**Background**

A hotel group wants to send room-service meals, parcels and linen to guests' doors without tying up night staff. It needs an indoor delivery robot that drives itself, with two lockable cabinets and a large advertising screen. It buys by tender for many houses. Appearance and low upkeep count alongside price; this is a middle-priced product.

**Goals**

- Carry 15 kg: 9 kg measuring 270 x 300 x 220 mm (wide, deep, high) and 6 kg measuring 270 x 300 x 160 mm, for different guests.
- Powered doors that open within 4 s, pinch with no more than 80 N and bear a 150 N pull at their edge. Cargo stays locked without power; staff can still release it.
- Drive at 1 m/s and stop within 0.5 m on the level. Laden, climb 10 degree ramps and cross 10 mm sills and 20 mm gaps.
- Run 12 hours at a mean 80 W, from a 25.2 V supply.
- Offer guests a touch panel 0.9 to 1.1 m above the floor.

**Constraints**

- Turn on the spot in a 750 mm corridor; height up to 1150 mm; empty mass up to 75 kg.
- Carry the group's 21.5 inch portrait display: 293 x 496 mm, VESA 100.
- Use the existing docks: sprung contacts 73 and 95 mm above the floor, 29.4 V, 6 A, with an infrared beacon at 163 mm.
- Half a litre spilt in a cabinet stays there.
- V-0 shells round battery and electronics. The battery is reached only with a tool, and comes out without dismantling the body.
- Staff can push a stopped robot.
- Dry interiors, 5 to 35 °C.
- 1,000 a year. The maker assembles, wires and tests, and has regular suppliers for sheet metal, machining, castings, plastics, rubber, finishing and circuit boards.

---

**What decides the design**

The hard cases are a laden 10 degree ramp, a hard stop with a tall body, and a guest hanging on an open door. I take 82 kg laden: about 67 kg of robot, summed by piece, and 15 kg of cargo.

**1. Drive wheels on the middle line**

Two driven wheels stand 400 mm apart under the centre of a round base, with four casters. The farthest points are the head's rear corners, 323 mm from the centre, so the robot turns in a 646 mm circle. With the axle 150 mm behind the centre, the front bumper would reach 289 + 150 mm and sweep 878 mm, and the corridor would stop it.

**2. Sprung wheels, because a ramp has a foot**

With casters touching 207 mm behind and 177 mm ahead of the axle, a 10 degree ramp's foot leaves the axle hanging by up to 177 x tan 10° x 207/384 = 17 mm. Rigid drive wheels would spin there. Each motor therefore hangs on a bent steel carrier on two 12 mm guide rods, with 18 mm of droop and 17 mm of bump. At a crest the floor rises up to 17 mm under the axle; with 12 mm of bump, a pair of casters would lift there and the body rock.

Two soft springs give 2 x 0.63 x 85 = 107 N a wheel, and a helper adds 1.07 x 68 = 73 N. With 35 N of wheel and carrier, the pair presses down with 430 N. More spring would grip better, but takes load off the casters that stop the body pitching. The helpers come off after 4 mm of droop, which limits that unloading. Dampers slow the carriers' droop.

The casters stand only 180 and 128 mm across, so a 12 mm roll bar ties the carriers together and lets the drive wheels prop the body sideways. Its arms dip 9 degrees, which keeps them clear of the base plate at full bump.

**3. Torque at the wheels**

Climbing takes 82 x 9.81 x sin 10° = 140 N, plus about 23 N of rolling resistance: 163 N, or 6.7 N m a wheel at 82.5 mm radius. The 6.5 inch hub motors are rated at 5 N m and peak at 12, so heat limits a ramp's length. The buyer must be asked for the longest. 1 m/s is 116 rpm against a rated 180. Hub motors need no gearbox, and their 8 N m spring brakes hold without power, against 5.8 N m on a laden ramp. A momentary button on the cap lifts the brakes while staff push.

**4. Weight at the bottom**

The base plate is 9.53 mm steel and also backs the skirt against knocks. The plate above it is 4.76 mm aluminium. Six pillars and the four guide rods hold them 177 mm apart, which leaves room for the battery.

The pack holds 25.2 V x 45 Ah = 1134 Wh. Nine tenths of that at 80 W lasts 12.8 hours. It slides out rearward over the motor driver.

**5. Cabinets in front, display behind**

The cabinets fill the front from 427 to 891 mm. A 496 mm display above them would take the robot to nearly 1.4 m. On the back it stands behind the cabinets, from 464 to 960 mm, and adds nothing to the height. A 3.42 mm aluminium frame carries it. The touch panel lies in the cap at about 993 mm.

**6. Doors that open close to the body**

A plain hinged leaf, about 220 mm wide, would stand nearly 100 mm ahead of the bumper when open. A sliding leaf cannot follow a body that narrows to a waist. So each leaf hangs at one end on a 68 mm crank and a 57 mm guide link, which carry it out and round the side. Swinging, it reaches about 10 mm ahead of the bumper. Open, it stays within about 270 mm of the middle line, no wider than the base, and leaves a 303 mm way in.

One gearmotor drives each pair of leaves. Its 0.75 N m through a 3 to 1 belt gives 2.25 N m, limited to 2. Tilted 10 degrees, two leaves with their brackets need up to about 0.3 N m; the rest is for seals and friction. At 36 degrees a second, the 107 degree stroke takes 3 s. Two 100-tooth gears of module 1.5 mesh across the 150 mm between the cranks, so the second leaf needs no motor.

**7. A guest pulling on a leaf**

150 N at the lower leaf's top acts 271 mm above its bracket's foot: 41 N m. At the bracket's keyholes, the weakest section, that gives about 135 MPa in 5052-H32. I allow 24 N m on each 10 mm pin: 24,000/98 = 245 MPa in the shoulder of a class 12.9 screw. The M6 thread below it is weaker; whether its preload keeps the shoulder seated must still be worked out. The 6001 bearings, 18 mm apart, then take 24,000/18 = 1330 N each. At the locked crank the bolt's force adds about 540 N to the upper one: 1870 N, against a static rating of 2360. Slimmer 6901s, rated at 1460, would get about 1700 there.

A sprung bolt drops behind one crank's tail. It takes about 420 N and holds 1500. With the doors shut, only its solenoid or a cable pull under the screwed cap withdraws it.

**8. Frame and shells**

Four 20 mm aluminium posts join two decks and carry shelves, liners, display and shells. The shells are 2.5 to 3.5 mm mouldings. Screw holes of 5.5 mm let the large ones shrink and swell.

Each liner's floor falls toward the mouth, where a 30 mm rubber sill holds back half a litre even down a 10 degree ramp. An 8 mm one would hold 0.6 litre on the level, but let most of it run over on the ramp and in a hard stop. Kerbs, grommets and drains in the base shell deal with what passes the sill.

**9. Stopping, power and leads**

The stop button or the bumper drops a relay without firmware. The driver ramps down, then both drive relays open and the brakes hold. Charging contacts stay dead until the dock's beacon is seen. Low-drop transistor switches keep the charging current from flowing back; the drop across diodes would leave the pack short of full.

Power and data trunks rise behind the cabinets. Motor leads have loops for the suspension. The locks' release cables bend at ten diameters.

**Making**

- Shells, leaves, liners and lenses: injection moulded; 1,000 sets a year pay for the tools.
- Plates, carriers, brackets and links: laser cut, and bent where needed. This volume does not pay for stamping dies. The carriers' bush seats are reamed after bending.
- Pillars, rods, shafts and bearing housings: turned. Crank shafts have ground flats, and the cranks are broached, so both leaves stay in step.
- Posts and pin blocks: sawn from bar and drilled in jigs.
- Door gears: acetal moulded over steel hubs.
- Bought: hub motors, casters, dampers, battery, driver, displays, lidars, cameras, computers, gearmotors, locks, bearings and belts.

**Assembly and service**

1. Build pillars, rods, wheel units, roll bar, casters and springs on the base plate; add battery tray and driver.
2. Close with the top plate, fit the power board and lower the base shell over it.
3. Build the lower door drive, posts and shelves as one frame; set it on four standoffs and add the head deck.
4. Fit computers, sensors and brow, then display, side shells and cap.
5. Slide in the liners, hang the doors, and load the battery through its hatch.

For a battery change, pull off the service flap, undo the keeper's screw, tilt out the hatch, unplug its sensor and the pack, and remove the clamp bar.

**Check against the brief**

Five changes called for below, at the leaves' bosses, in the drive wheels' grip, the pack's capacity, the brakes' release and the red cover's material, aren't in the model that follows yet. All must be made before its release.

- Cargo: met. Cabinets are 302 x 337 mm, with 225 and 163 mm clear above the sills.
- Door time: met by calculation, 3 s. Pinch: estimated 57 N, to be tested.
- 150 N on a door: missed by calculation, and to be tested once changed. The bearings have only a fifth in hand, and that only if both links share the load. A leaf may give about 8 mm, with an estimated 53 MPa in the corner at a boss, above the usual yield of ABS. The leaf must be thickened at its bosses until the stress, worked out anew, lies well below the yield of V-0 ABS.
- Locking without power and staff release: met, by the sprung bolts and their cable pulls.
- 1 m/s: met. Stop: 1²/(2 x 1.5) = 0.33 m without reaction time, to be tested; the empty body's casters are estimated to lift at 1.7 m/s².
- 10 degree ramp and 10 mm sill: to be tested. Grip at a friction of 0.4 is 172 N, against 163 and an estimated 166 N. The ramp's foot needs 0.43 or a run-up, so at 0.4 a standing start there fails: grippier tyres or stronger springs must be worked out, as must the motors' heating on the longest ramp. Ramps are taken at 0.3 m/s, since braking downhill is weak.
- 20 mm gap: met; a 75 mm caster dips 1.4 mm.
- 12 hours: missed as the pack ages. A new, full pack lasts 12.8 by calculation, to be tested, but the target is missed once more than 6% of the capacity is lacking. To allow for the loss of a fifth, the pack needs 12 x 80/(0.9 x 0.8) = 1333 Wh, or 53 Ah. Its added weight, which takes from the grip on ramps and sills, still has to be worked out.
- Turning: met, 646 mm. Height: met, 1030 mm. Touch panel: met.
- Mass: met; 65 kg nominal, about 67 by piece.
- Display and dock: met; 293 x 496 mm on VESA 100, contacts at 73 and 95 mm, receiver at 163 mm.
- Spill: met by calculation at a steady speed, on the level and down a 10 degree ramp, where the sill holds 302 x 30²/(2 x tan 10.6°) = 726,000 mm³. The surge in a hard stop, and in braking on the ramp, has to be tested.
- V-0: met by the shells if their grades are rated so down to 1 mm, since the ledges behind the pods' windows are little thicker. It isn't shown for the silicone red cover, which must be ordered in a V-0 grade. The door leaves are of the same V-0 ABS as the shells, the windows and light lenses of V-0 polycarbonate.
- Battery access: met; a screwed keeper locks the hatch, and the pack slides out through it.
- Pushing by hand: met while the pack has charge; with a flat pack, a hand charger must be plugged in. That is a miss: the brake release needs a small battery of its own.
- Temperature: to be tested.
- Price and upkeep: not costed; both must be before the tender.

design.py (build123d, millimetres) builds the pieces and their assembly, and ends with product, the parts list, where each made piece names the folder of its shop programs. Its other words: bodies: what moves as one, the first standing still; joins: how the copies of a body hold; joints: a tree, each at 0 in the pose drawn; stops: copies that meet at the end of a range; loops: pins that close a linkage; couples: gears, screws, belts and cables; followers: pushed along until they touch; rolls: how it runs on the floor; springs: their two ends; cables: drawn only; order: each copy with the way it comes from, and how far; show: about six seconds of the product at work; along: threaded on before the wire is fixed; carries: the load of its use; yearly: how many are made in a year; spec: the ratings, loads, sizes and flows of such a product; drives: what moves each axis; tools: tool points with their payload. Part 1 of 5:

FILE: design.py
"""Hotel delivery robot: round base on two sprung hub motors, two cabinets with powered doors, 21.5 inch display at the rear.

The origin lies on the floor under the middle of the base. The robot drives toward +y; the display faces -y.
"""
import functools
import math

from build123d import *


# ---------------------------------------------------------------- the skin
WALL = 3.0
COVE_R = WALL / 2  # in the inside corners where walls meet, and at the roots of the bezel and the pods
SEAM_GAP = 0.6  # between neighbouring shells
GLUE_GAP = 0.1
PANE, PANE_GAP, LEDGE = 1.4, 0.3, 3  # windows and lenses are bonded on a ledge, in a rebate
GATE_SINK = 0.3  # a pane's gated edge is set back so far, and the vestige clears the rebate
RIB_H, RIB_T, RIB_DRAFT = 8, 1.4, 0.55  # inside the shells

# Base shell
BASE_WALL = 3.5
BASE_COVE_R, RIM_COVE_R = BASE_WALL / 2, 1  # between its walls, and at the root of the rim round its top
SKIRT_Z, CREASE_Z, SEAM_Z = 40, 256, 356
SKIRT_R, CREASE_R, SEAM_R = 275, 273, 261
TRAY_Z = 347  # the shell's sunken top, on its middle line
SLIDE_DRAFT = 0.6
SLOT_FLOOR_Z, SLOT_FALL = 318, 1.2  # on its middle line, and the degrees by which it falls to both sides
LIDAR_KERB_Z, LIDAR_KERB_D, LIDAR_SEAL_T = SLOT_FLOOR_Z + 5, 69, 2  # it keeps a spill out of the lidar's hole, and carries a seal that hugs the lidar's head
GROMMET_D, GROMMET_LIP = 20, 1.5  # round the standoffs, wherever a spill could follow them down to the chassis
SLOT_LIP_R = 4
SLOT_ROWS = [(0, -62, 1.5), (232, -76, 1.5), (300, -106, 14)]  # lidar slot: x, y of its back wall, radius under its ceiling
RING_Z, RING_H, RING_T = 53, 13, 1.5
HATCH_W, HATCH_Z0, HATCH_Z1, HATCH_R = 310, 139, 300, 18
HATCH_MAGNETS = [(-126, 225), (126, 225)]  # they keep the hatch from rattling
HATCH_HOOK_X, HATCH_HOOK_L, HATCH_HOOK_T, HATCH_TILT_GAP = 90, 6, 2.2, 1  # it stands on the sill, and two hooks reach down behind this
HATCH_STRIKE_Y = -222
TONGUE_W, TONGUE_T, TONGUE_Z, TONGUE_END_Y, TONGUE_HOLE_D = 24, 1.7, 292, -230, 7  # a keeper, screwed on behind the service flap, locks the hatch by this tongue
KEEPER_T, KEEPER_W, KEEPER_PRONG_W, KEEPER_SCREW_Z = 2.66, 14, 5, 314
DOCK_WINDOW_W, DOCK_WINDOW_H, DOCK_WINDOW_Z = 142, 31, 163
DOCK_GATE_Z = DOCK_WINDOW_Z - DOCK_WINDOW_H / 2 + PANE_GAP + GATE_SINK
DOCK_SENSOR_PITCH, DOCK_SENSOR_Y = 160, -246
FLAP_Z0, FLAP_Z1, FLAP_W0, FLAP_W1 = 307, 341, 132, 104
FLAP_MAGNETS = [(-42, 324), (42, 324)]
SERVICE_Y = -238
SOCKET_Z = 124
CONTACT_W, CONTACT_H, CONTACT_L, CONTACT_ZS, CONTACT_PITCH = 31, 6, 12, (73, 95), 22
CONTACT_TONGUE_W, CONTACT_TONGUE_L = 10, 5.5  # it reaches through the carrier, so that the terminal is clamped on brass alone
CONTACT_Y, CONTACT_R = -275.5, 2
SONAR_ANGLES, SONAR_Z, SONAR_D = (-14, 14), 200, 18  # from straight ahead
BUMPER_Z, BUMPER_H, BUMPER_T, BUMPER_ARC = 75, 25, 14, 106  # lidar and sonars slow the robot to 0.15 m/s near an obstacle; from that it stops in 11
WELL_W, WELL_L, WELL_AT = 176, 116, (0, -155)  # through shell, deck and shelf, over the power board; the trunks rise here
SPRUE_AT, KEY_HOLE_D = (0, -82), 10  # a hole of that size takes the sprue off
KERB_Z, KERB_T, KERB_FRONT = SEAM_Z + 3, 2.5, -73  # round the well, the sprue's hole and the screws' wells, higher than the rim: a spill runs off through the drains instead
DRAIN_AT = (0, 40)  # onto the floor of the lidar slot, which falls to both sides
ROOF_BOSSES = [(-166, 163), (0, 190), (166, 163)]  # they hang the slot's roof from the lower deck

# Body: height, half width, reach to the rear, reach to the front, fullness of the rear and of the front (2 is an ellipse)
BODY_ROWS = [
    (330, 264, 261, 260, 2.0, 2.0),
    (400, 247, 260, 255, 2.2, 2.15),
    (470, 231, 258, 251, 2.9, 2.5),
    (540, 217, 255, 247, 4.0, 3.1),
    (610, 208, 251, 245, 6.2, 3.7),
    (680, 203, 249, 244, 8.5, 4.0),
    (750, 203, 249, 244, 9.0, 4.0),
    (820, 206, 253, 245, 9.2, 4.0),
    (890, 211, 260, 247, 9.5, 4.0),
    (960, 214, 264, 249, 9.8, 4.0),
    (1030, 215, 265, 249, 10.0, 4.0),
]
BODY_Z = SEAM_Z + 1
RIM = [(-300, 991), (-235, 991), (-112, 1001), (300, 961)]  # (y, z) of the edge that the cap sits on
DOOR_Y = 155  # where the side shells end and the doors begin
DOOR_GAP = 2
SEAL_W, SEAL_LAP, SEAL_T = 7, 3, 5  # a soft lip on the side shells' front edge, where the leaves shut
LEAF_Y = DOOR_Y + SEAL_W + DOOR_GAP
GRIP_X, GRIP_H, GRIP_L, GRIP_ZS = 12, 7, 70, (610, 770)  # once unlocked, the leaves can be pushed open by these ribs
SIDE_RIB_ZS, SIDE_RIB_X = (470, 555, 640, 780), 186
DISPLAY_W, DISPLAY_H, DISPLAY_Z = 268, 476, 712
BEZEL_Y, BEZEL_W, BEZEL_Z, BEZEL_R, BEZEL_FLANK, BEZEL_EDGE_R = -268, 318, 447, 24, 10, 2.5
PANEL_EDGE = [(145, 340), (145, 428), (174, 446), (173, 480), (168, 590), (166.5, 700), (162.5, 1000), (162.5, 1050)]  # (x, z) of the rear panel's seam
LAP_W, LAP_T, LAP_ROOT, LAP_GAP = 7, 1.3, 3, 0.2  # the rear panel reaches behind the side shells
PANEL_SCREWS = [(-75, 428), (75, 428), (-120, 975), (120, 975)]
RED_Z0, RED_Z1, RED_W0, RED_W1, RED_TAB_W, RED_TAB_Z = 358, 426, 98, 60, 19, 437
RED_T, RED_TAB_T, RED_TAB_ROOT_Z = 2.2, 4.2, 416
RED_HOLE_W, RED_HOLE_H, RED_HOLE_Z = 52, 40, 390
STRIP_H, STRIP_DEPTH, STRIP_SLOPE, STRIP_Z = 26, 5, 3.9, 696  # height at y = 0
STRIP_X0, STRIP_Y1, STRIP_LEAD_Y = 173, 148, -100
LED_PITCH = 16.7
# Pod: x, then (y, z) of its rear top, front top, front bottom and rear bottom corners
POD_ROWS = [
    (202, (-112, 1010), (74, 982), (68, 819), (-128, 820)),
    (211, (-88, 996), (66, 969), (60, 821), (-88, 822)),
    (223, (-75, 977), (61, 952), (54, 823), (-67, 825)),
    (239, (-67, 952), (56, 930), (49, 826), (-53, 828)),
    (256, (-62, 926), (50, 907), (44, 830), (-42, 831)),
]
POD_RADII = (7, 7, 42, 16)
POD_WALL = 2.5
POD_WINDOW_X0, POD_WINDOW_X1, POD_WINDOW_Z, POD_WINDOW_R = 224, 245, 893, 4
POD_WINDOW_FALL = 0.3  # draft of the window's top edge
POD_LENS_AT, POD_LENS_L, POD_LENS_W, POD_LENS_SLOPE = (-8, 949), 94, 15, -11
CAP_BAND = 8
CAP_ROW = (215.5, 269.5, 250, 10.0, 4.0)  # half width, rear, front and fullness, as in BODY_ROWS
CAP_TOP = [(-300, 1016), (-130, 1030), (-45, 1003), (300, 969)]  # (y, z)
CAP_EAVES = [(160, -269), (217, -212), (258, -120), (300, 60)]  # the facets' lower outline, from the rear facet round the side
CAP_CROWN = [(104, -213), (123, -190), (135, -130), (177, 60)]  # and their upper one
CAP_EDGE_R = 2
CAP_TAB_YS, CAP_TAB_L = (-150, 130), 5  # they reach down inside the side shells
TOUCH_W, TOUCH_H, TOUCH_Y = 230, 150, 52
STOP_AT, SPEAKER_AT = (160, 40), (-160, 40)
RELEASE_AT = (160, -5)  # the brakes stay lifted only while the hand that pushes holds this button down
CAMERA_WINDOW_W, CAMERA_WINDOW_H, CAMERA_WINDOW_Z = 150, 36, 940
CAMERA_GATE_Z = CAMERA_WINDOW_Z - CAMERA_WINDOW_H / 2 + PANE_GAP + GATE_SINK
VENT_XS, VENT_W, VENT_H = (88, 97, 106, 134, 143, 152, 161), 4, 30  # the air leaves through the brow, where nothing is spilt

# ---------------------------------------------------------------- chassis
BASE_PLATE_Z, BASE_PLATE_T, TOP_PLATE_T = 97, 9.53, 4.76  # steel below and aluminium above, which keeps the weight low
BASE_PLATE_R = 270  # it backs the skirt, which takes the knocks
REAR_NOTCH, FRONT_NOTCH = (160, -228), (20, 244)  # width and floor: for the charging leads, and for the bumper's
PLATE_R, PLATE_FLAT_Y = 255, 238
PILLAR_D, PILLAR_L = 16, 177
PILOT_D, PILOT_L, PILOT_HOLE_D = 9, 3, 9.3  # on pillars, standoffs and guide rods
PILOT_SEAT = 9.02  # the guide rods' holes, reamed in a jig to the carriers' pitch
FLOOR_Z = BASE_PLATE_Z + BASE_PLATE_T
TOP_PLATE_Z = FLOOR_Z + PILLAR_L
CHASSIS_Z = TOP_PLATE_Z + TOP_PLATE_T
SHELL_BOSSES = [(-205, 100), (205, 100)]
SHELL_WELLS = [(-150, -165), (150, -165)]
SHELL_HOLE_D = 5.5  # 0.75 of float for each flanged screw: the base shell and the side shells shrink and swell by up to 1.5 between them
STANDOFF_D, STANDOFF_L = PILLAR_D, 105  # they carry the whole body, and their shoulders bear on aluminium
STANDOFFS = [(x, y) for y in (-105, 105) for x in (-175, 175)]
LIDAR_Y, LIDAR_HEAD_D, LIDAR_BODY_D, LIDAR_FLANGE = 170, 56, 62, 68

# ---------------------------------------------------------------- frame
DECK_T = 4.76
POST, POST_L, POST_X, POST_Y = 20, 520, 175, 140
DOWEL_D, DOWEL_L, DOWEL_SEAT_L, DOWELS = 3, 10, 6, [(-6.5, -6.5), (6.5, 6.5)]  # they locate and clock each end of a post
DECK_Z = CHASSIS_Z + STANDOFF_L + DECK_T  # the lower deck's top
HEAD_DECK_Z = DECK_Z + POST_L  # the head deck's underside
HEAD_Z = HEAD_DECK_Z + DECK_T
SHELF_ZS = (427, 692)
SIDE_SCREW_ZS = (470, 640, 890)
FRAME_Y, FRAME_T = -228, 3.42  # the display frame's rear face
LOWER_DOOR_ZS, UPPER_DOOR_ZS, BROW_Z = (BODY_Z + 1, 689), (691, 913), 915
LEAF_BOSS_XS, LEAF_BOSS_RISES, LEAF_BOSS_Y = (28, 92), (50, 130), 222  # rises: from the deck's link side
LEAF_RIB_PITCH, LEAF_RIB_Y, LEAF_RIB_TAPER = 7.4, LEAF_BOSS_Y + 0.5, 8  # a pair of ribs flanks each row of bosses, nearly to their ends
BROW_BOSSES, BROW_BOSS_Y = [(-120, 934), (120, 934)], 214
CAP_MAGNETS, CAP_WELLS, CAP_BOSS_Z = [(-172, -200), (172, -200)], [(-172, 100), (172, 100)], 968  # two screws from above free the cap, and with it the computers
CAP_BOSSES = CAP_MAGNETS + CAP_WELLS
BOSS_WALL, INSERT_D, INSERT_L, INSERT_HEAD_T = 2.2, 5, 6, 0.8
MAGNET_D, MAGNET_T = 10, 3

# ---------------------------------------------------------------- running gear
WHEEL_D, WHEEL_W, TRACK = 165, 50, 400  # 6.5 inch hub motor
HUB_X, HUB_PCD, HUB_PILOT = 165, 36, 14  # the motor's flange: four M6 on a 36 circle
HUB_SCREWS = [(HUB_PCD / 2 * math.cos(math.radians(a)), HUB_PCD / 2 * math.sin(math.radians(a))) for a in (45, 135, 225, 315)]
GUIDE_D, GUIDE_PLAY, GUIDE_X, GUIDE_Y = 12, 0.05, 140, 55
GUIDES = [(s * GUIDE_X, s * y) for s in (1, -1) for y in (-GUIDE_Y, GUIDE_Y)]
DROOP, BUMP = 18, 17
DROOP_STOP_L, BUMP_STOP_L, STOP_D, STOP_BORE = 6, 37, 18, 11.6
BUSH_FLANGE, BUSH_OVERSIZE = 1, 0.04
CARRIER_T, CARRIER_W, CARRIER_TONGUE_W = 4.76, 150, 70
CARRIER_Z0 = FLOOR_Z + DROOP_STOP_L + DROOP + BUSH_FLANGE
CARRIER_Z1 = TOP_PLATE_Z - BUMP_STOP_L - BUMP - BUSH_FLANGE
# The springs work in two stages. Soft main springs and the wheels' own weight give 285 N over the whole travel; two captive helpers add 146 N, and come off after 4 of droop.
# Grip: 431 N at a friction of 0.4 is 172 N. The laden 82 kg need 163 N up 10 degrees and 166 N over a sill of 10; at the ramp's foot they need a friction of 0.43, or a run-up of 0.3 m/s.
# Pitch, with the weight 5 behind the axle and 368 high and the front casters trailing inward: on the level the rear casters lift at 1.7 m/s2 empty and 2.1 laden, above the stop's 1.5.
# Down a ramp, taken at 0.3 m/s, the body may lean 1.3 degrees, until the helpers come off. To lean further takes 169 N of braking, and the driver is set to 165 (6.8 N m a wheel).
# When the spring brakes close on a moving robot, the dampers hold the lean to 2.5 degrees.
SPRING_D, SPRING_WIRE, SPRING_COILS, SPRING_FREE = 26, 1.8, 12, 140  # 0.63 N/mm
SPRING_L = TOP_PLATE_Z - CARRIER_Z1
HELPERS = [(GUIDE_X, 0), (-GUIDE_X, 0)]
HELPER_WIRE, HELPER_COILS, HELPER_FREE = 2, 11, 120  # 1.07 N/mm
HELPER_BOLT_D, HELPER_BOLT_L, HELPER_HEAD_D, HELPER_HEAD_T, HELPER_THREAD_L = 8, 60, 13, 5.5, 11  # ISO 7379
SEAT_T, SEAT_L, SEAT_BORE, SEAT_SPIGOT_L = 3, 35, HELPER_BOLT_D + 0.2, 1
HELPER_L, HELPER_DROOP, HELPER_RISE = SPRING_L - SEAT_T, HELPER_BOLT_L - SPRING_L - SEAT_SPIGOT_L, SPRING_L - SEAT_L
HELPER_WAY_D = HELPER_HEAD_D + 1.5  # the bolt's head passes through the carrier
DAMPER_Y, DAMPER_D, DAMPER_L, DAMPER_ROD_D, DAMPER_STUDS = 27, 15.6, 90, 6, (8, 11)
DAMPERS = [(GUIDE_X, DAMPER_Y), (-GUIDE_X, -DAMPER_Y)]
DAMPER_REACH = CARRIER_Z1 - CARRIER_T - FLOOR_Z
ROLL_BAR_D, ROLL_BAR_R, ROLL_BAR_ARM, ROLL_BAR_ARM_X, ROLL_BAR_END_X, ROLL_BAR_DIP = 12, 24, 76, 120, 169, 9  # the dip of its arms, in degrees; at full bump they stay 2 below the base plate
BLOCK_L, BLOCK_W, BLOCK_H, BLOCK_PITCH, BLOCK_X = 44, 20, 13.5, 28, 76  # one half of the bar's bearing
ROLL_BAR_Y, ROLL_BAR_Z = 113, BASE_PLATE_Z - BLOCK_H
BLOCK_SCREWS = [(x, ROLL_BAR_Y + i * BLOCK_PITCH / 2) for x in (-BLOCK_X, BLOCK_X) for i in (-1, 1)]
FORK_Y, FORK_Z = ROLL_BAR_Y - ROLL_BAR_ARM * math.cos(math.radians(ROLL_BAR_DIP)), ROLL_BAR_Z - ROLL_BAR_ARM * math.sin(math.radians(ROLL_BAR_DIP))  # where its ends lie in the carriers
FORK_W, FORK_PRONG, FORK_REACH = ROLL_BAR_D + 2.25, 9, 52
FORK_BUSH_X = HUB_X - CARRIER_T - 0.5 - BUSH_FLANGE  # the back of its flange, which has 0.5 of play to the carrier
FORK_WASHER_T, FORK_PIN_D, FORK_PIN_L, FORK_PIN_X = 2.5, 3, 18, 154.5  # a washer and a cross pin keep the bush in the fork
CASTER_D, CASTER_W, CASTER_TRAIL, CASTER_PLATE_T, CASTER_PITCH = 75, 25, 22, 4, 44
CASTERS = [(-90, -185), (90, -185), (-64, 199), (64, 199)]  # the front pair stands as far forward as it can swivel inside the skirt
CASTER_SCREWS = [(x + i * CASTER_PITCH / 2, y + j * CASTER_PITCH / 2) for x, y in CASTERS for i in (-1, 1) for j in (-1, 1)]
PILLARS = [(-150, -120), (150, -120), (-150, 120), (150, 120), (-124, 195), (124, 195)]
THIN = 1.52  # the sheet of all light brackets
BATTERY_W, BATTERY_L, BATTERY_H, BATTERY_Y = 170, 220, 125, 30  # it sets the centre of mass a little behind the axle, which a stop needs
BATTERY_Z, BATTERY_PLAY = HATCH_Z0 + 2, 0.5  # it slides out over the wheel driver and the hatch's sill
BATTERY_PAD, BATTERY_PAD_T, BATTERY_PAD_FITTED = (140, 20), 4, 3  # at its two ends: the bar's screws squeeze them, and with the bar off it lies loose
BATTERY_SOCKET, BATTERY_SOCKET_H = (60, 100), 10  # (x, z) on its rear face
STRAP_X, STRAP_REACH = BATTERY_W / 2 + BATTERY_PLAY, BATTERY_L / 2 + BATTERY_PAD_FITTED  # from the battery's middle to the strap's legs, and to the bar and the tray's lip
STRAP_W, STRAP_FOOT_X = 120, 106
TRAY_TAIL, TRAY_LIP_W, TRAY_LIP_H = 115, 150, 28
STRAP_Y = 5 + STRAP_W / 2 - STRAP_REACH
STRAP_HOLES = [(x, STRAP_Y + y) for x in (-99, 99) for y in (-45, 45)]
TRAY_HOLES = [(-99, 70), (99, 70)]
BAR_L, BAR_W, BAR_T, BAR_Z = 216, 30, 4.76, 180
BAR_SCREWS = [(-98, BAR_Z), (98, BAR_Z)]
DRIVER_Y, DRIVER_H = -145, 31  # right behind the hatch
DRIVER_SCREWS = [(x, DRIVER_Y + y) for x in (-71, 71) for y in (-30, 30)]
STRIKE_T, STRIKE_W, STRIKE_SCREW_Y, STRIKE_PITCH = 2.66, 28, -205, 14
STRIKE_XS = sorted({x for x, _ in HATCH_MAGNETS})
STRIKE_SCREWS = [(x + i * STRIKE_PITCH / 2, STRIKE_SCREW_Y) for x in STRIKE_XS for i in (-1, 1)]
SERVICE_SCREWS = [(-44, -220), (44, -220)]
DEBUG_AT = (22, FLAP_MAGNETS[0][1])
KEEPER_Y = SERVICE_Y - KEEPER_T / 2
LIDAR_SCREWS = [(x, LIDAR_Y + y) for x in (-29, 29) for y in (-29, 29)]
CABLE_SLOT_X, CABLE_SLOT_Y, CABLE_SLOT, CABLE_SLOT_R = 104, -146, (26, 104), 8  # beside the power board
CLIP_WINDOW, CLIP_WALL, CLIP_Z = (38, 22), 1.5, 242
BOARD_T, BOARD_LIFT, BOARD_MARGIN = 1.6, 12, 5  # the lift counts from the underside of the plate
POWER_BOARD, POWER_BOARD_AT = (160, 124), (0, -143)
FUSES_AT = [(50, 48), (50, 34)]  # under the board, in a window of the top plate: they are pulled from the battery hatch
FUSE_WINDOW = (28, 34)
POWER_SOCKETS = {"battery": (68, 38), "contacts": (68, 21), "charge socket": (68, 8), "dock sensor": (68, -7), "right sonar": (68, -21), "right brake": (68, -33),
                 "drives": (-68, 38), "drive data": (-68, 20), "main lidar": (-68, 4), "left sonar": (-68, -10), "bumper": (-68, -22), "left brake": (-68, -33),
                 "power trunk": (-55, -54), "brake release": (-16, -54), "power switch": (0, -54), "debug": (16, -54), "data trunk": (45, -54)}
XT60_PITCH, XT30_PITCH = 7.2, 5
DOOR_BOARD, DOOR_BOARD_AT = (140, 100), (-8, -28)
SIDE_SOCKETS = {"lidar": 32, "shut sensor": 19.6, "lock": 7.2, "motor": -9, "open sensor": -24, "tape": -34}  # along both short edges
DOOR_SOCKETS = {**{f"{side} {name}": (x, y) for side, x in (("right", 63), ("left", -63)) for name, y in SIDE_SOCKETS.items()},
                "navigation power": (-54, -43), "navigation data": (-36, -43), "power trunk": (-8, -43), "data trunk": (23, -43), "display": (45, -43), "android": (55, -43),
                "left light": (-50, 43), "router": (-38, 43), "stop": (27, 43), "right light": (42, 43), "fan": (54, 43)}
POD_BOARD, POD_BOARD_Z, POD_BOARD_LIFT = (80, 16), 944, 6

# ---------------------------------------------------------------- door drive; z = 0 is the deck's link side
CRANK_AT, CRANK_L, CRANK_ANGLE, CRANK_TAIL = (75, 143), 68, 156, 30
GUIDE_LINK_AT, GUIDE_LINK_L, GUIDE_LINK_ANGLE = (118, 160), 57, 152
DOOR_SWEEP = 107
KEYHOLE_L = 7  # a leaf hooks onto its bracket; its gap is set shut, and its screws are tightened half open
LINK_T, LINK_W, LINK_HUB_D, BRACKET_T = 6.35, 16, 24, 4.76
LINK_Z = BUSH_FLANGE
PIN_L, PIN_THREAD_L, PIN_PLAY = 13, 6, 0.3  # the block is faced so that it has this end play on the pins' shoulders
PIN_BLOCK_W, PIN_BLOCK_T, PIN_BLOCK_Z = 40, PIN_L - BUSH_FLANGE - PIN_PLAY, LINK_Z + LINK_T + BUSH_FLANGE
PIN_BLOCK_EDGE = 9  # from the pins' line to its rear edge
PIN_BLOCK_ENDS, PIN_BLOCK_MITRES = (-5, 86), (21, 35)  # on its middle line; they clear the roof's middle screw, and the side shell
PIN_BLOCK_HOLES = [(21, 24), (28, -1), (76, 9)]  # along the pins' line from the crank's pin, and forward of it
BRACKET_Z, BRACKET_XS, BRACKET_FOOT_X = PIN_BLOCK_Z + PIN_BLOCK_T, (18, 118), 8  # with the doors open, the uprights stand outside the cabinet's width
PIN_D, PIN_BUSH_D, PIN_BUSH_L, PIN_HEAD_D, PIN_HEAD_T = 10, 12, 12, 15, 4
SHAFT_D, SHAFT_FLAT, SHAFT_THREAD = 12, 4.5, 5  # two flats, each so far from the axis
SLIP_FLAT = SHAFT_FLAT - 0.01  # where the pulley and the gear slip on
SHAFT_SEAT = SHAFT_D + 0.005  # k5
# The flats are ground and both holes broached. The crank is pressed on, and the gear slips on with 0.3 degrees of play each way: with the backlash, a leaf's edge lags the other's by 0.8 at most.
CRANK_BORE, HUB_BORE, BROACH_STOCK = (SHAFT_D - 0.02, SHAFT_FLAT - 0.01), (SHAFT_D + 0.05, SHAFT_FLAT + 0.01), 0.25
BEARING_D, BEARING_W, RING_D = 28, 8, 15.5  # 6001; RING_D: what may bear on its inner ring
SPACER_L, GEAR_SPACER_L, SPACER_BORE = 10, 14, 12.2  # between the bearings, and between them and the gear
HOUSING_D, HOUSING_FLANGE_D, HOUSING_FLANGE_T, HOUSING_PCD, HOUSING_ANGLES = 32, 45, 4, 38.5, (60, 180, 300)
HOUSING_L, HOUSING_BORE, HOUSING_SEAT = 2 * BEARING_W + SPACER_L, 25, BEARING_D - 0.01  # N6
GEAR_MODULE, GEAR_TEETH, GEAR_W, GEAR_BACKLASH = 1.5, 100, 8, 0.5  # the backlash outlasts the decks' tolerance and 25 K of warming
GEAR_HUB_D, GEAR_HUB_T = 28, 4.76  # a hexagon, across its corners
GEAR_Z = -HOUSING_L - GEAR_SPACER_L - GEAR_HUB_T / 2  # its middle plane
STACK_Z = GEAR_Z - GEAR_HUB_T / 2  # where the lower washer bears
BELT_PITCH, BELT_W, BELT_T, PULLEY_TEETH, MOTOR_PULLEY_TEETH = 5, 9, 1.2, 36, 12  # HTD 5M, 280 long
BELT_Z = -HOUSING_L - 1.1 - BELT_W
MOTOR_AT, MOTOR_SHAFT_D = (CRANK_AT[0], CRANK_AT[1] - 77.6), 8
MOTOR_SLIDE, MOTOR_SLACK = 8, 6  # the motor slides on its slotted foot: so far in all, and so far toward the crank, which frees the belt
MOTOR_FOOT, MOTOR_FOOT_T, MOTOR_WINDOW_D = (56, 46), 3, 25  # it lifts out with its pulley on
MOTOR_HOLES = [(x, y) for x in (-22, 22) for y in (6, -20)]
GUARD_X, GUARD_Y, GUARD_WING, GUARD_H, GUARD_SCREWS = 108, 225.5, 50, 42, [(-95, 194), (95, 194)]
SENSOR_GAP, SENSOR_SCREW_R, BUFFER_D, TAIL_W = 1, 47, 10, 10
# A spring throws the lock's bolt behind the tail of the geared crank, and only its solenoid or its hidden pull draws it back. 150 N on a leaf's edge puts 420 N on the bolt.
LOCK_L, LOCK_W, LOCK_H, LOCK_R, LOCK_EAR_T, LOCK_HOLES = 45, 22, 16, 33, 2, [(22, -15.5), (22, 15.5)]  # LOCK_R: from the crank's axis to its face
BOLT_W, BOLT_Z, BOLT_REACH, BOLT_STROKE, BOLT_GAP = 8, 2, 12, 10, 0.2
PULLS, PULL_THREAD_L = [(-176, 35), (176, 35)], 12  # in the head deck, under the screwed cap: for the lower lock and the upper one

# ---------------------------------------------------------------- cabinets and head
LINER_W, LINER_DEPTH, LINER_HS, LINER_WALL, LINER_DRAFT = 302, 337, (248, 186), 3, 0.6
LINER_Y = POST_Y + POST / 2  # the back of the flange
LINER_SCREW_MARGIN = 35
SHELF_T, SHELF_LIP, SHELF_SCREW_RISE = 2.28, 24, 13
SILL_Y, TRUNK_LIP_Y, TRUNK_Y = 236, -197, -209  # the upper shelf's nose and rear lip; where the trunks rise
RISER_X, RISER_Y = 177, -75
RISERS = {"open sensor": -87, "motor": -79, "lock": -72, "shut sensor": -65, "lidar": -57}  # the y at which each lead rises
INNER_X = POST_X - POST / 2  # the posts' inner faces
WING_ZS, WING_H = (595, 820), 40
VESA = 100
MONITOR_W, MONITOR_H, MONITOR_T = 293, 496, 35
CAP_BRACKET_REACH, CAP_BRACKET_PITCH = 30, 12
POD_LIDAR_X, POD_LIDAR_Z, POD_LIDAR_PITCH = 200, 866, 32
POD_BRACKET_SCREWS = [(172, -11), (172, 11)]
COMPUTER_AT, ANDROID_AT, ROUTER_AT, FAN_AT = (-85, -140), (85, -140), (-116, -25), (100, -40)
BOX_EARS, ROUTER_EARS, FAN_PITCH = [(x, y) for x in (-63, 63) for y in (-35, 35)], [(0, -40), (0, 40)], 50
CAMERA_BRACKET_SCREWS = [(-142, 192), (0, 194), (142, 192)]
CAMERA_X, CAMERA_PITCH, CAMERA_RISE = 35, 45, 18
CAMERA_TILT, CAMERA_KNEE_Z, CAMERA_REACH = 45, 944, 20  # close behind the window, the floor camera's 45 degrees take in the floor from 0.35 to 2.3 m before the skirt


# ================================================================ helpers
UP, DOWN, FRONT, REAR, RIGHT, LEFT = (0, 0, 1), (0, 0, -1), (0, 1, 0), (0, -1, 0), (1, 0, 0), (-1, 0, 0)


def tan(degrees):
    return math.tan(math.radians(degrees))


def along(table, x):
    """Straight interpolation in a table whose rows start with x."""
    a, b = next(((a, b) for a, b in zip(table, table[1:]) if x <= b[0]), table[-2:])
    return [u + (v - u) * (x - a[0]) / (b[0] - a[0]) for u, v in zip(a[1:], b[1:])]


def facing(point, way, x_dir=None):
    """A place whose z points that way."""
    return Plane(origin=point, z_dir=way, x_dir=x_dir).location


def box(x0, x1, y0, y1, z0, z1):
    return Solid.make_box(x1 - x0, y1 - y0, z1 - z0, Plane((x0, y0, z0)))


def cone(point, way, d0, d1, length):
    plane = Plane(origin=point, z_dir=way)
    return Solid.make_cylinder(d0 / 2, length, plane) if d0 == d1 else Solid.make_cone(d0 / 2, d1 / 2, length, plane)


def outline(corners, radii=0, plane=Plane.XY):
    """A polygon with rounded corners, as a face on a plane."""
    points = [Vector(p) for p in corners]
    radii = radii if isinstance(radii, (tuple, list)) else [radii] * len(points)
    edges, ends = [], []
    for before, here, after, radius in zip(points[-1:] + points, points, points[1:] + points[:1], radii):
        u, v = (before - here).normalized(), (after - here).normalized()
        half = math.acos(u.dot(v)) / 2
        start, end = here + u * (radius / math.tan(half)), here + v * (radius / math.tan(half))
        crown = here + (u + v).normalized() * (radius / math.sin(half) - radius)
        ends.append((start, end, Edge.make_three_point_arc(start, crown, end) if radius else None))
    for (_, end, arc), (start, _, _) in zip(ends, ends[1:] + ends[:1]):
        edges += [arc, Edge.make_line(end, start)] if arc else [Edge.make_line(end, start)]
    return plane * Face(Wire(edges))


def corners(w, h, x=0, y=0):
    return [(x - w / 2, y - h / 2), (x + w / 2, y - h / 2), (x + w / 2, y + h / 2), (x - w / 2, y + h / 2)]


def both_sides(half):
    """A symmetric polygon from its corners on the right, bottom to top."""
    return [*half, *[(-x, y) for x, y in reversed(half)]]


def blend(*faces, ruled=True):
    return Solid.make_loft([f.outer_wire() for f in faces], ruled)


def from_rear(points, radii=0, depth=150):
    """An outline (x, z), drawn in from behind the robot."""
    return Solid.extrude(outline(points, radii, Plane.XZ.offset(300)), (0, depth, 0))


def from_side(points, radii=0, x0=-300, x1=300):
    """An outline (y, z), drawn across the robot."""
    return Solid.extrude(outline(points, radii, Plane.YZ.offset(x0)), (x1 - x0, 0, 0))


def boss(point, way, length, bore=INSERT_D, seat=INSERT_L, flare=0.0):
    """A drafted, cored boss from its free end toward a wall, with a seat for an insert or a magnet."""
    taper = 2 * tan(0.8)
    hole = cone(point, way, bore + flare, bore, seat).fuse(cone(Vector(point) + Vector(way) * seat, way, bore, bore - (length - seat) * taper, length - seat))
    return cone(point, way, bore + 2 * BOSS_WALL, bore + 2 * BOSS_WALL + length * taper, length).cut(hole)


def rib(point, way, run, length, depth, thickness=RIB_T):
    """A drafted blade, from the middle of its free edge toward a wall; that edge lies along run."""
    plane, spread = Plane(origin=point, z_dir=way, x_dir=run), 2 * depth * tan(RIB_DRAFT)
    return blend(outline(corners(length, thickness), 0, plane), outline(corners(length + spread, thickness + spread), 0, plane.offset(depth)))


def creases(solid, least=30):
    """The edges at which its faces meet at more than so many degrees."""
    def turn(edge):
        normals = [face.normal_at(edge @ 0.5) for face in solid.faces() if edge in face.edges()]
        return normals[0].get_angle(normals[-1])
    return solid.edges().filter_by(lambda edge: turn(edge) > least)


def rebate(way, body):
    """What a pane takes out of a wall: a sunk seat, and an opening inside its ledge."""
    return [way(-LEDGE), way().cut(body(PANE + GLUE_GAP))]


def pane(way, body, gate=None):
    """gate: the plane that its gated edge is set back to."""
    with BuildPart() as window:
        add(body())
        add(way(-PANE_GAP), mode=Mode.INTERSECT)
        add(body(PANE), mode=Mode.SUBTRACT)
        if gate:
            split(bisect_by=gate)
    return window.part


# ================================================================ outer bodies
def waist(z, half, rear, front, full_rear, full_front, inset=0.0):
    """The body's outline at one height: two superellipses."""
    points = []
    for k in range(60):
        s, c = math.sin(math.radians(6 * k)), -math.cos(math.radians(6 * k))
        reach, n = (rear, full_rear) if c < 0 else (front, full_front)
        r = (abs(s) ** n + abs(c) ** n) ** (-1 / n)
        normal = Vector(math.copysign(abs(s) ** (n - 1), s) / half, math.copysign(abs(c) ** (n - 1), c) / reach).normalized()
        points.append(Vector(half * r * s, reach * r * c, z) - normal * inset)
    return Wire(Edge.make_spline(points, periodic=True, parameters=list(range(61))))


@functools.cache
def skin(inset=0.0):
    """The waisted body, or the room that lies so far inside it."""
    return Solid.make_loft([waist(*row, inset) for row in BODY_ROWS])


def skin_x(y, z, inset=0.0):
    half, rear, front, full_rear, full_front = along(BODY_ROWS, z)
    reach, n = (rear, full_rear) if y < 0 else (front, full_front)
    return (half - inset) * (1 - abs(y / (reach - inset)) ** n) ** (1 / n)


def skin_y(x, z, side, inset=0.0):
    half, rear, front, full_rear, full_front = along(BODY_ROWS, z)
    reach, n = (rear, full_rear) if side < 0 else (front, full_front)
    return side * (reach - inset) * (1 - abs(x / (half - inset)) ** n) ** (1 / n)


def base_r(z, inset=0.0):
    return along([(SKIRT_Z, SKIRT_R), (CREASE_Z, CREASE_R), (SEAM_Z, SEAM_R)], z)[0] - inset


def base_y(x, z, inset=0.0):
    return -math.sqrt(base_r(z, inset) ** 2 - x * x)


@functools.cache
def drum(inset=0.0, z0=SKIRT_Z - 30, z1=SEAM_Z + 30):
    """The round base, or the room that lies so far inside it."""
    profile = outline([(0, z0), *[(base_r(z, inset), z) for z in (z0, CREASE_Z, z1)], (0, z1)], 0, Plane.XZ)
    return Solid.revolve(profile, 360, Axis.Z)


def under_tray(drop=0.0):
    """All below the base shell's sunken top, which rises to both sides as the slot's ceiling does."""
    rise = 300 * tan(SLIDE_DRAFT)
    return Solid.extrude(outline([(-300, 0), (300, 0), (300, TRAY_Z + rise - drop), (0, TRAY_Z - drop), (-300, TRAY_Z + rise - drop)], 0, Plane.XZ.offset(300)), (0, 600, 0))


def tray_z(x):
    return TRAY_Z + abs(x) * tan(SLIDE_DRAFT)


def slot_floor_z(x):
    return SLOT_FLOOR_Z - abs(x) * tan(SLOT_FALL)


def lidar_slot(grow=0.0):
    """The slot that the main lidar looks out of, drafted toward both sides; its ends are round where they show."""
    def section(x):
        back, radius = along(SLOT_ROWS, abs(x))
        back, floor, ceiling = back - grow * 0.8, slot_floor_z(x) - grow, tray_z(x) - BASE_WALL + grow + (grow > BASE_WALL / 2)
        return outline([(back, floor), (320, floor), (320, ceiling), (back, ceiling)], (12 + grow, 0, 0, 0 if grow else radius), Plane.YZ.offset(x))
    return blend(*[section(x) for x in (-300, -SLOT_ROWS[1][0], 0, SLOT_ROWS[1][0], 300)])


def hatch_way(grow=0.0, top=HATCH_Z1):
    def section(y):
        spread = 2 * grow - 2 * (y + SKIRT_R) * tan(SLIDE_DRAFT)
        return outline(corners(HATCH_W + spread, top - HATCH_Z0 + spread, 0, (HATCH_Z0 + top) / 2), (4, 4, HATCH_R, HATCH_R), Plane.XZ.offset(-y))
    return blend(section(-300), section(-200))


def flap_way(grow=0.0):
    return from_rear(both_sides([(FLAP_W0 / 2 + grow, FLAP_Z0 - grow), (FLAP_W1 / 2 + grow, FLAP_Z1 + grow)]), 5, 70)


def dock_window_way(grow=0.0):
    return from_rear(corners(DOCK_WINDOW_W + 2 * grow, DOCK_WINDOW_H + 2 * grow, 0, DOCK_WINDOW_Z), 6 + grow)


def under_rim(lift=0.0):
    return from_side([(RIM[0][0], 300), (RIM[-1][0], 300), *[(y, z + lift) for y, z in reversed(RIM)]], (0, 0, 0, 60, 300, 0))


def bezel(inset=0.0):
    """The raised frame of the display, with flanks that spread toward the body."""
    def section(depth):
        spread = depth * tan(BEZEL_FLANK) - inset
        half, bottom = BEZEL_W / 2 + spread, BEZEL_Z - depth * tan(3) + inset
        return outline(both_sides([(half, bottom), (half, 1025 - inset)]), (BEZEL_R + spread, 0, 0, BEZEL_R + spread), Plane.XZ.offset(-BEZEL_Y - depth))
    frame = blend(section(inset), section(84 + inset))
    return frame.fillet(COVE_R if inset else BEZEL_EDGE_R, frame.faces().sort_by(Axis.Y)[0].edges().filter_by(lambda edge: edge.center().Z < 1000))


def panel_way(grow=0.0):
    return from_rear(both_sides([(x + grow, z - grow) for x, z in PANEL_EDGE]), (0, 6, 16, 0, 0, 0, 0, 0, 0, 0, 0, 0, 0, 16, 6, 0))


def pod_section(row, inset):
    x, *points = row
    ways = ((1, -1), (-1, -1), (-1, 1), (1, 1))
    return outline([(y + a * inset, z + b * inset) for (y, z), (a, b) in zip(points, ways)], [r - inset for r in POD_RADII], Plane.YZ.offset(x - inset))


@functools.cache
def pod(inset=0.0):
    """The swelling on the side of the head that houses a lidar."""
    swelling = blend(*[pod_section(row, inset) for row in POD_ROWS], ruled=False)
    return swelling.fillet(POD_WALL / 2, swelling.faces().sort_by(Axis.X)[-1].edges()) if inset == POD_WALL else swelling


def pod_window_way(grow=0.0, fall=0.0, ledge=0.0):
    inner, outer, top = POD_WINDOW_X0 + ledge - grow, POD_WINDOW_X1 + grow, POD_WINDOW_Z + grow
    section = outline([(inner, 780), (outer, 780), (outer, top - fall), (inner, top)], (0, 0, POD_WINDOW_R, POD_WINDOW_R), Plane.XZ.offset(120))
    return Solid.extrude(section, (0, 240, 0))


def pod_lens_way(grow=0.0):
    plane = Plane.YZ.offset(215) * Location((*POD_LENS_AT, 0), POD_LENS_SLOPE)
    return Solid.extrude(outline(corners(POD_LENS_L + 2 * grow, POD_LENS_W + 2 * grow), 6 + grow, plane), (60, 0, 0))


def strip_way(height=STRIP_H, grow=0.0):
    """The band that the side light lies in, drafted outward."""
    def section(x):
        half = height / 2 + grow + (x - 200) * tan(1.5)
        ends = (-280, STRIP_Y1 + grow + (x - 200) * tan(1.5))
        (y0, z0), (y1, z1) = [(y, STRIP_Z + y * tan(STRIP_SLOPE)) for y in ends]
        return outline([(y0, z0 - half), (y1, z1 - half), (y1, z1 + half), (y0, z0 + half)], 0, Plane.YZ.offset(x))
    return blend(section(STRIP_X0 - grow), section(230))


def cap_z(y):
    return along(CAP_TOP, y)[0]


@functools.cache
def cap_body(inset=0.0):
    """The faceted cap: a drafted band, facets round the rear, and a top that falls to the front."""
    def facets(points, z):
        rear, side, *rest = [Vector(x, y, z) for x, y in points]
        half = [Edge.make_tangent_arc(rear, (1, 0.12, 0), side), *[Edge.make_line(a, b) for a, b in zip([side, *rest], [*rest, Vector(rest[-1].X, 300, z)])]]
        ends = [Edge.make_line(p, Vector(-p.X, p.Y, z)) for p in (rear, half[-1] @ 1)]
        return Face(Wire([*half, *[e.mirror(Plane.YZ) for e in half], *ends]))
    eaves_z, crown_z = RIM[0][1] + CAP_BAND, CAP_TOP[1][1]
    level = lambda t: facets([(a + (c - a) * t, b + (d - b) * t) for (a, b), (c, d) in zip(CAP_EAVES, CAP_CROWN)], eaves_z + (crown_z - eaves_z) * t - 1.1 * inset)
    band = Solid.make_loft([waist(z, *CAP_ROW, inset + (z - eaves_z) * tan(0.8)) for z in (930 - inset, 1040)], True)
    top = from_side([(CAP_TOP[0][0], 900), (CAP_TOP[-1][0], 900), *[(y, z - inset) for y, z in reversed(CAP_TOP)]], (0, 0, 0, 30, 30, 0))
    with BuildPart() as body:
        add(band)
        add(top, mode=Mode.INTERSECT)
        add(blend(level(-2.4), level(1.15)), mode=Mode.INTERSECT)
        if inset in (0, WALL):
            split(bisect_by=Plane.YZ)
            mirror(about=Plane.YZ)
            eaves = body.faces().filter_by(GeomType.BSPLINE).sort_by(Axis.Z)[:2].edges().filter_by(lambda edge: min((edge @ 0).Z, (edge @ 1).Z) > RIM[-1][1])
            fillet(eaves, COVE_R if inset else CAP_EDGE_R)
    return body.part.solid()


def on_cap(x, y):
    """A place on the cap's sloping top."""
    (y0, z0), (y1, z1) = CAP_TOP[-2:]
    return facing((x, y, cap_z(y)), (0, z0 - z1, y1 - y0), (1, 0, 0))


def camera_window_way(grow=0.0):
    return from_rear(corners(CAMERA_WINDOW_W + 2 * grow, CAMERA_WINDOW_H + 2 * grow, 0, CAMERA_WINDOW_Z), 10 + grow).mirror(Plane.XZ)


# ================================================================ base shell and its fittings
def rear_openings():
    """What the rear slide forms in the base shell."""
    return [hatch_way(SEAM_GAP), flap_way(SEAM_GAP), cone((0, -300, SOCKET_Z), (0, 1, 0), 16.2, 16.2, 50),
            *[from_rear(corners(CONTACT_W + 0.4, CONTACT_H + 0.4, 0, z), CONTACT_R + 0.2, 50) for z in CONTACT_ZS]]


def shell_wells(inset=0.0):
    """The wells through which the shell's rear is screwed to the chassis."""
    return [cone((x, y, CHASSIS_Z + inset), (0, 0, 1), 19 - 2 * inset, 22 - 2 * inset, 80) for x, y in SHELL_WELLS]

def base_shell_holes():
    """Drilled after moulding: mouth, direction, diameter, depth."""
    radial = lambda angle, z, d: ((base_r(z) * math.sin(math.radians(angle)), base_r(z) * math.cos(math.radians(angle)), z), (-math.sin(math.radians(angle)), -math.cos(math.radians(angle)), 0), d, 12)
    upright = lambda x, y, d, depth: ((x, y, tray_z(x)), (0, 0, -1), d, depth)
    key_holes = [upright(s * CRANK_AT[0], CRANK_AT[1], KEY_HOLE_D, 12) for s in (1, -1)]  # drains too; a key reaches the lower gears' screws from the lidar slot, to change the belt
    sprue = ((*SPRUE_AT, DECK_Z - DECK_T), DOWN, KEY_HOLE_D, DECK_Z - TRAY_Z + 6)
    return [sprue, upright(*DRAIN_AT, KEY_HOLE_D, 12), *key_holes, *[upright(x, y, GROMMET_D, 44) for x, y in STANDOFFS],
            *[radial(angle, SONAR_Z, SONAR_D) for angle in SONAR_ANGLES], radial(0, BUMPER_Z + BUMPER_H / 2, 6)]


def kerb():
    rear = WELL_AT[1] - WELL_L / 2 - 1
    section = lambda grow, z: outline(corners(WELL_W + 2 + 2 * grow, KERB_FRONT - rear + 2 * grow, 0, (KERB_FRONT + rear) / 2), 11 + grow, Plane.XY.offset(z))
    return blend(section(KERB_T, TRAY_Z - 1), section(KERB_T - 0.2, KERB_Z)).cut(blend(section(0, TRAY_Z - 1), section(0.2, KERB_Z)))


@functools.cache
def base_moulding():
    with BuildPart() as room:
        add(drum(BASE_WALL))
        add(under_tray(BASE_WALL), mode=Mode.INTERSECT)
        add(lidar_slot(BASE_WALL), mode=Mode.SUBTRACT)
        fillet(creases(room.part).filter_by_position(Axis.Z, CHASSIS_Z, SEAM_Z), BASE_COVE_R)
        add([boss((x, y, CHASSIS_Z + INSERT_HEAD_T), (0, 0, 1), 30) for x, y in SHELL_BOSSES] + shell_wells(), mode=Mode.SUBTRACT)
    with BuildPart() as tray:
        add(cone((0, 0, TRAY_Z - 5), (0, 0, 1), 2 * SEAM_R - 8, 2 * SEAM_R - 7, 20))
        add(under_tray(), mode=Mode.SUBTRACT)
        split(bisect_by=Plane.YZ)
        fillet(tray.faces().sort_by(Axis.Z)[0].edges().filter_by(GeomType.LINE, reverse=True), RIM_COVE_R)
        mirror(about=Plane.YZ)
    with BuildPart() as shell:
        add(drum(0, SKIRT_Z, SEAM_Z))
        chamfer(shell.edges().filter_by(GeomType.CIRCLE).sort_by(Axis.Z)[-1], 1.5)
        chamfer(shell.edges().filter_by(GeomType.CIRCLE).sort_by(Axis.Z)[0], 1)
        add(lidar_slot(), mode=Mode.SUBTRACT)
        fillet(shell.faces().filter_by(GeomType.CONE).sort_by(SortBy.AREA)[-2].edges().filter_by(lambda edge: all(slot_floor_z(SKIRT_R) - 2 < (edge @ t).Z < TRAY_Z + 1 for t in (0, 0.5, 1))), SLOT_LIP_R)
        add([room.part, tray.part], mode=Mode.SUBTRACT)
        add([kerb(), *[boss((x, y, DECK_Z - DECK_T), DOWN, DECK_Z - DECK_T - TRAY_Z + 1) for x, y in ROOF_BOSSES]])
        add([cone((x, y, TRAY_Z), UP, 21, 20.6, KERB_Z - TRAY_Z) for x, y in SHELL_WELLS])
        add(cone((0, LIDAR_Y, LIDAR_KERB_Z), DOWN, LIDAR_KERB_D, LIDAR_KERB_D, LIDAR_KERB_Z - SLOT_FLOOR_Z + 2))
        add(rear_openings() + shell_wells(WALL), mode=Mode.SUBTRACT)
        add(cone((0, LIDAR_Y, LIDAR_KERB_Z), DOWN, LIDAR_HEAD_D + 7, LIDAR_HEAD_D + 8, 15), mode=Mode.SUBTRACT)
        add([cone((x, y, CHASSIS_Z), (0, 0, 1), SHELL_HOLE_D, SHELL_HOLE_D, 6) for x, y in SHELL_WELLS], mode=Mode.SUBTRACT)
        extrude(outline(corners(WELL_W, WELL_L, *WELL_AT), 10, Plane.XY.offset(TRAY_Z - 2 * BASE_WALL)), 3 * BASE_WALL, (0, 0, 1), mode=Mode.SUBTRACT)
    return shell.part


def make_base_shell():
    with BuildPart() as shell:
        add(base_moulding())
        add([cone(Vector(mouth) - Vector(way) * 3, way, d, d, depth) for mouth, way, d, depth in base_shell_holes()], mode=Mode.SUBTRACT)
    return shell.part


def magnet_bosses(spots, strike_y):
    return [boss((x, strike_y, z), (0, -1, 0), 50, MAGNET_D + 0.05, MAGNET_T, 0.12) for x, z in spots]


DOCK_SENSOR_SCREWS = [(x, DOCK_SENSOR_Y, DOCK_WINDOW_Z) for x in (-DOCK_SENSOR_PITCH / 2, DOCK_SENSOR_PITCH / 2)]


@functools.cache
def hatch_moulding():
    tongue = rib((0, TONGUE_END_Y, TONGUE_Z), REAR, RIGHT, TONGUE_W, 40, TONGUE_T)
    bosses = magnet_bosses(HATCH_MAGNETS, HATCH_STRIKE_Y) + [boss(p, (0, -1, 0), 25) for p in DOCK_SENSOR_SCREWS]
    hooks = [rib((x, base_y(x, HATCH_Z0, BASE_WALL) + 8, HATCH_Z0 - HATCH_HOOK_L + 10), REAR, UP, 20, 12, HATCH_HOOK_T) for x in (-HATCH_HOOK_X, HATCH_HOOK_X)]
    with BuildPart() as hatch:
        add(drum())
        add(hatch_way(0, HATCH_Z1 - HATCH_TILT_GAP), mode=Mode.INTERSECT)
        add(drum(BASE_WALL).cut(*bosses, *hooks, tongue), mode=Mode.SUBTRACT)
        add([hook & drum(BASE_WALL + SEAM_GAP) for hook in hooks])
        add(rebate(dock_window_way, drum), mode=Mode.SUBTRACT)
    return hatch.part


def make_battery_hatch():
    with BuildPart() as hatch:
        add(hatch_moulding())
        drill([(0, KEEPER_Y)], TONGUE_HOLE_D, TONGUE_Z - 3, TONGUE_Z + 3)
    return hatch.part


def make_dock_window():
    return pane(dock_window_way, drum, Plane.XY.offset(DOCK_GATE_Z))


def make_service_flap():
    with BuildPart() as flap:
        add(drum())
        add(flap_way(), mode=Mode.INTERSECT)
        add(drum(BASE_WALL).cut(*magnet_bosses(FLAP_MAGNETS, SERVICE_Y)), mode=Mode.SUBTRACT)
        add(from_rear(corners(16, 8, 0, FLAP_Z0 - 1), 3), mode=Mode.SUBTRACT)  # finger notch
    return flap.part


def make_rub_ring():
    low, high = base_r(RING_Z) + GLUE_GAP, base_r(RING_Z + RING_H) + GLUE_GAP
    with BuildPart() as ring:
        revolve(outline([(low, RING_Z), (low + RING_T, RING_Z), (high + RING_T, RING_Z + RING_H), (high, RING_Z + RING_H)], (0, 0.8, 0.8, 0), Plane.XZ), Axis.Z)
    return ring.part


CARRIER_Y = CONTACT_Y + CONTACT_L  # the contacts' backs
CONTACT_SCREWS = [(x, z) for z in CONTACT_ZS for x in (-CONTACT_PITCH / 2, CONTACT_PITCH / 2)]


def carrier_box(inset=0.0):
    section = lambda y, spread: outline(corners(46 + spread - 2 * inset, 40 + spread - 2 * inset, 0, sum(CONTACT_ZS) / 2), 6 - inset + spread / 2, Plane.XZ.offset(-y))
    body = blend(section(CARRIER_Y + WALL - inset, 0), section(-280 - inset, 1))
    return body.fillet(4 - inset, body.faces().sort_by(Axis.Y)[-1].edges())


def make_contact_carrier():
    """Bonded inside the skirt; the two contacts are screwed to its floor."""
    with BuildPart() as carrier:
        add(carrier_box())
        add(drum(BASE_WALL + GLUE_GAP), mode=Mode.INTERSECT)
        add(carrier_box(WALL), mode=Mode.SUBTRACT)
        add([cone((x, CARRIER_Y - 1, z), (0, 1, 0), 3.4, 3.4, 6) for x, z in CONTACT_SCREWS], mode=Mode.SUBTRACT)
        add([from_rear(corners(CONTACT_TONGUE_W + 0.8, CONTACT_H + 0.8, 0, z), 0.5, 50) for z in CONTACT_ZS], mode=Mode.SUBTRACT)
    return carrier.part


# ================================================================ body shells
def strip_groove(grow=0.0):
    """Stepped: the lens is bonded on the steps, and the tape lies between them."""
    return strip_way(STRIP_H, grow).cut(skin(WALL + GLUE_GAP + grow)).fuse(strip_way(STRIP_H - 2 * LEDGE, grow - 0.5).cut(skin(STRIP_DEPTH + grow)))


SIDE_BOSSES = [(POST_X + POST / 2, y, z) for y in (-POST_Y, POST_Y) for z in SIDE_SCREW_ZS]


def roots(shell, swelling):
    """The edges at which a swelling rises from the skin."""
    on = lambda body, edge: body.shell().distance_to(edge @ 0.5) < 0.01
    return shell.edges().filter_by(lambda edge: on(swelling, edge) and on(skin(), edge))


def ribbed(ribs, bosses, way, room):
    """Ribs on the skin's inside that leave this room free, and run into the bosses."""
    cores = [cone(Vector(p) - Vector(way) * 5, way, INSERT_D + BOSS_WALL, INSERT_D + BOSS_WALL, 70) for p in bosses]
    return [boss(p, way, 50) for p in bosses] + [blade.cut(room, *cores) for blade in ribs]


@functools.cache
def make_right_shell():
    bosses = [(x + INSERT_HEAD_T, y, z) for x, y, z in SIDE_BOSSES]
    ribs = [rib((SIDE_RIB_X, POST_Y - 200, z), RIGHT, FRONT, 400, 60) for z in SIDE_RIB_ZS]
    with BuildPart() as room:
        add(skin(WALL))
        add(box(120, 300, -300, 300, 340, 1028), mode=Mode.INTERSECT)
        add(pod(POD_WALL))
        add(strip_groove(WALL), mode=Mode.SUBTRACT)
        add(ribbed(ribs, bosses, RIGHT, skin(WALL + RIB_H)), mode=Mode.SUBTRACT)
    with BuildPart() as shell:
        add(skin())
        add(box(130, 300, -300, DOOR_Y, BODY_Z, 1020), mode=Mode.INTERSECT)
        add(pod())
        fillet(roots(shell.part, pod()), COVE_R)
        add(room.part, mode=Mode.SUBTRACT)
        add(under_rim(), mode=Mode.INTERSECT)
        add(panel_way(SEAM_GAP), mode=Mode.SUBTRACT)
        add([strip_groove(), *rebate(pod_lens_way, pod)], mode=Mode.SUBTRACT)
        add([pod_window_way(ledge=LEDGE), pod_window_way().cut(pod(PANE + GLUE_GAP))], mode=Mode.SUBTRACT)
        add(cone((190, STRIP_LEAD_Y, STRIP_Z + STRIP_LEAD_Y * tan(STRIP_SLOPE)), (1, 0, 0), 5, 5, 20), mode=Mode.SUBTRACT)  # for the strip's lead
    return shell.part


@functools.cache
def make_right_pod_window():
    return pane(lambda grow: pod_window_way(grow, POD_WINDOW_FALL), pod)


@functools.cache
def make_right_pod_lens():
    return pane(pod_lens_way, pod, Plane.XZ.offset(GATE_SINK - pod_lens_way(-PANE_GAP).bounding_box().max.Y))


@functools.cache
def make_right_strip_lens():
    with BuildPart() as lens:
        add(skin())
        add(strip_way(STRIP_H, -PANE_GAP), mode=Mode.INTERSECT)
        add(box(0, 300, -300, STRIP_Y1 - 1, 600, 800), mode=Mode.INTERSECT)
        add(skin(WALL), mode=Mode.SUBTRACT)
    return lens.part


def handed(right):
    with BuildPart() as left:
        add(mirror(right, Plane.YZ, mode=Mode.PRIVATE))
    return left.part


def make_left_shell():
    return handed(make_right_shell())


def make_left_pod_window():
    return handed(make_right_pod_window())


def make_left_pod_lens():
    return handed(make_right_pod_lens())


def make_left_strip_lens():
    return handed(make_right_strip_lens())


def make_rear_panel():
    bosses, groove = [boss((x, FRAME_Y, z), REAR, 45) for x, z in PANEL_SCREWS], strip_way(STRIP_H + 2, WALL + SEAM_GAP)
    with BuildPart() as room:
        add([skin(WALL), bezel(WALL)])
        add(panel_way(-LAP_ROOT), mode=Mode.INTERSECT)
        add(skin(WALL + LAP_GAP + LAP_T))
        add(bosses, mode=Mode.SUBTRACT)
    with BuildPart() as panel:
        add([skin(), bezel()])
        add(box(-300, 300, -300, 0, 0, RIM[0][1] + CAP_BAND), mode=Mode.INTERSECT)
        fillet(roots(panel.part, bezel()), COVE_R)
        add(panel_way(), mode=Mode.INTERSECT)
        add((skin(WALL + LAP_GAP) & panel_way(LAP_W)).cut(groove, groove.mirror(Plane.YZ)))
        add(box(-300, 300, -300, 0, BODY_Z, RIM[0][1]), mode=Mode.INTERSECT)
        add(room.part, mode=Mode.SUBTRACT)
        add(from_rear(corners(DISPLAY_W + 2, DISPLAY_H + 2, 0, DISPLAY_Z), 1.5), mode=Mode.SUBTRACT)
        add(from_rear(corners(RED_HOLE_W, RED_HOLE_H, 0, RED_HOLE_Z), 8), mode=Mode.SUBTRACT)
    return panel.part


def red_plug(inset=0.0):
    return from_rear(corners(RED_HOLE_W + 0.3 - 2 * inset, RED_HOLE_H + 0.3 - 2 * inset, 0, RED_HOLE_Z), 8 - inset, 48)


def make_red_cover():
    """Soft cover over the power switch, with a raised pull tab; its collar is squeezed into the rear panel."""
    shape = both_sides([(RED_W0 / 2, RED_Z0), (RED_W1 / 2, RED_Z1)])
    tab = both_sides([(RED_TAB_W / 2 + 0.5, RED_TAB_ROOT_Z), (RED_TAB_W / 2 - 1, RED_TAB_Z)])
    with BuildPart() as cover:
        add([skin(-RED_T) & from_rear(shape, (1.5, 13, 13, 1.5)), skin(-RED_TAB_T) & from_rear(tab, 3)])
        add(skin(-0.2).cut(red_plug().cut(red_plug(2))), mode=Mode.SUBTRACT)
    return cover.part


def front_panel(x0, y0, z0, z1, bosses, ribs=(), room=None):
    """A piece of the body's front, with ribs and bosses for inserts toward the inside."""
    with BuildPart() as panel:
        add(skin())
        add(box(x0, 300, y0, 300, z0, z1), mode=Mode.INTERSECT)
        add(skin(WALL).cut(*ribbed(ribs, bosses, FRONT, room)), mode=Mode.SUBTRACT)
    return panel.part
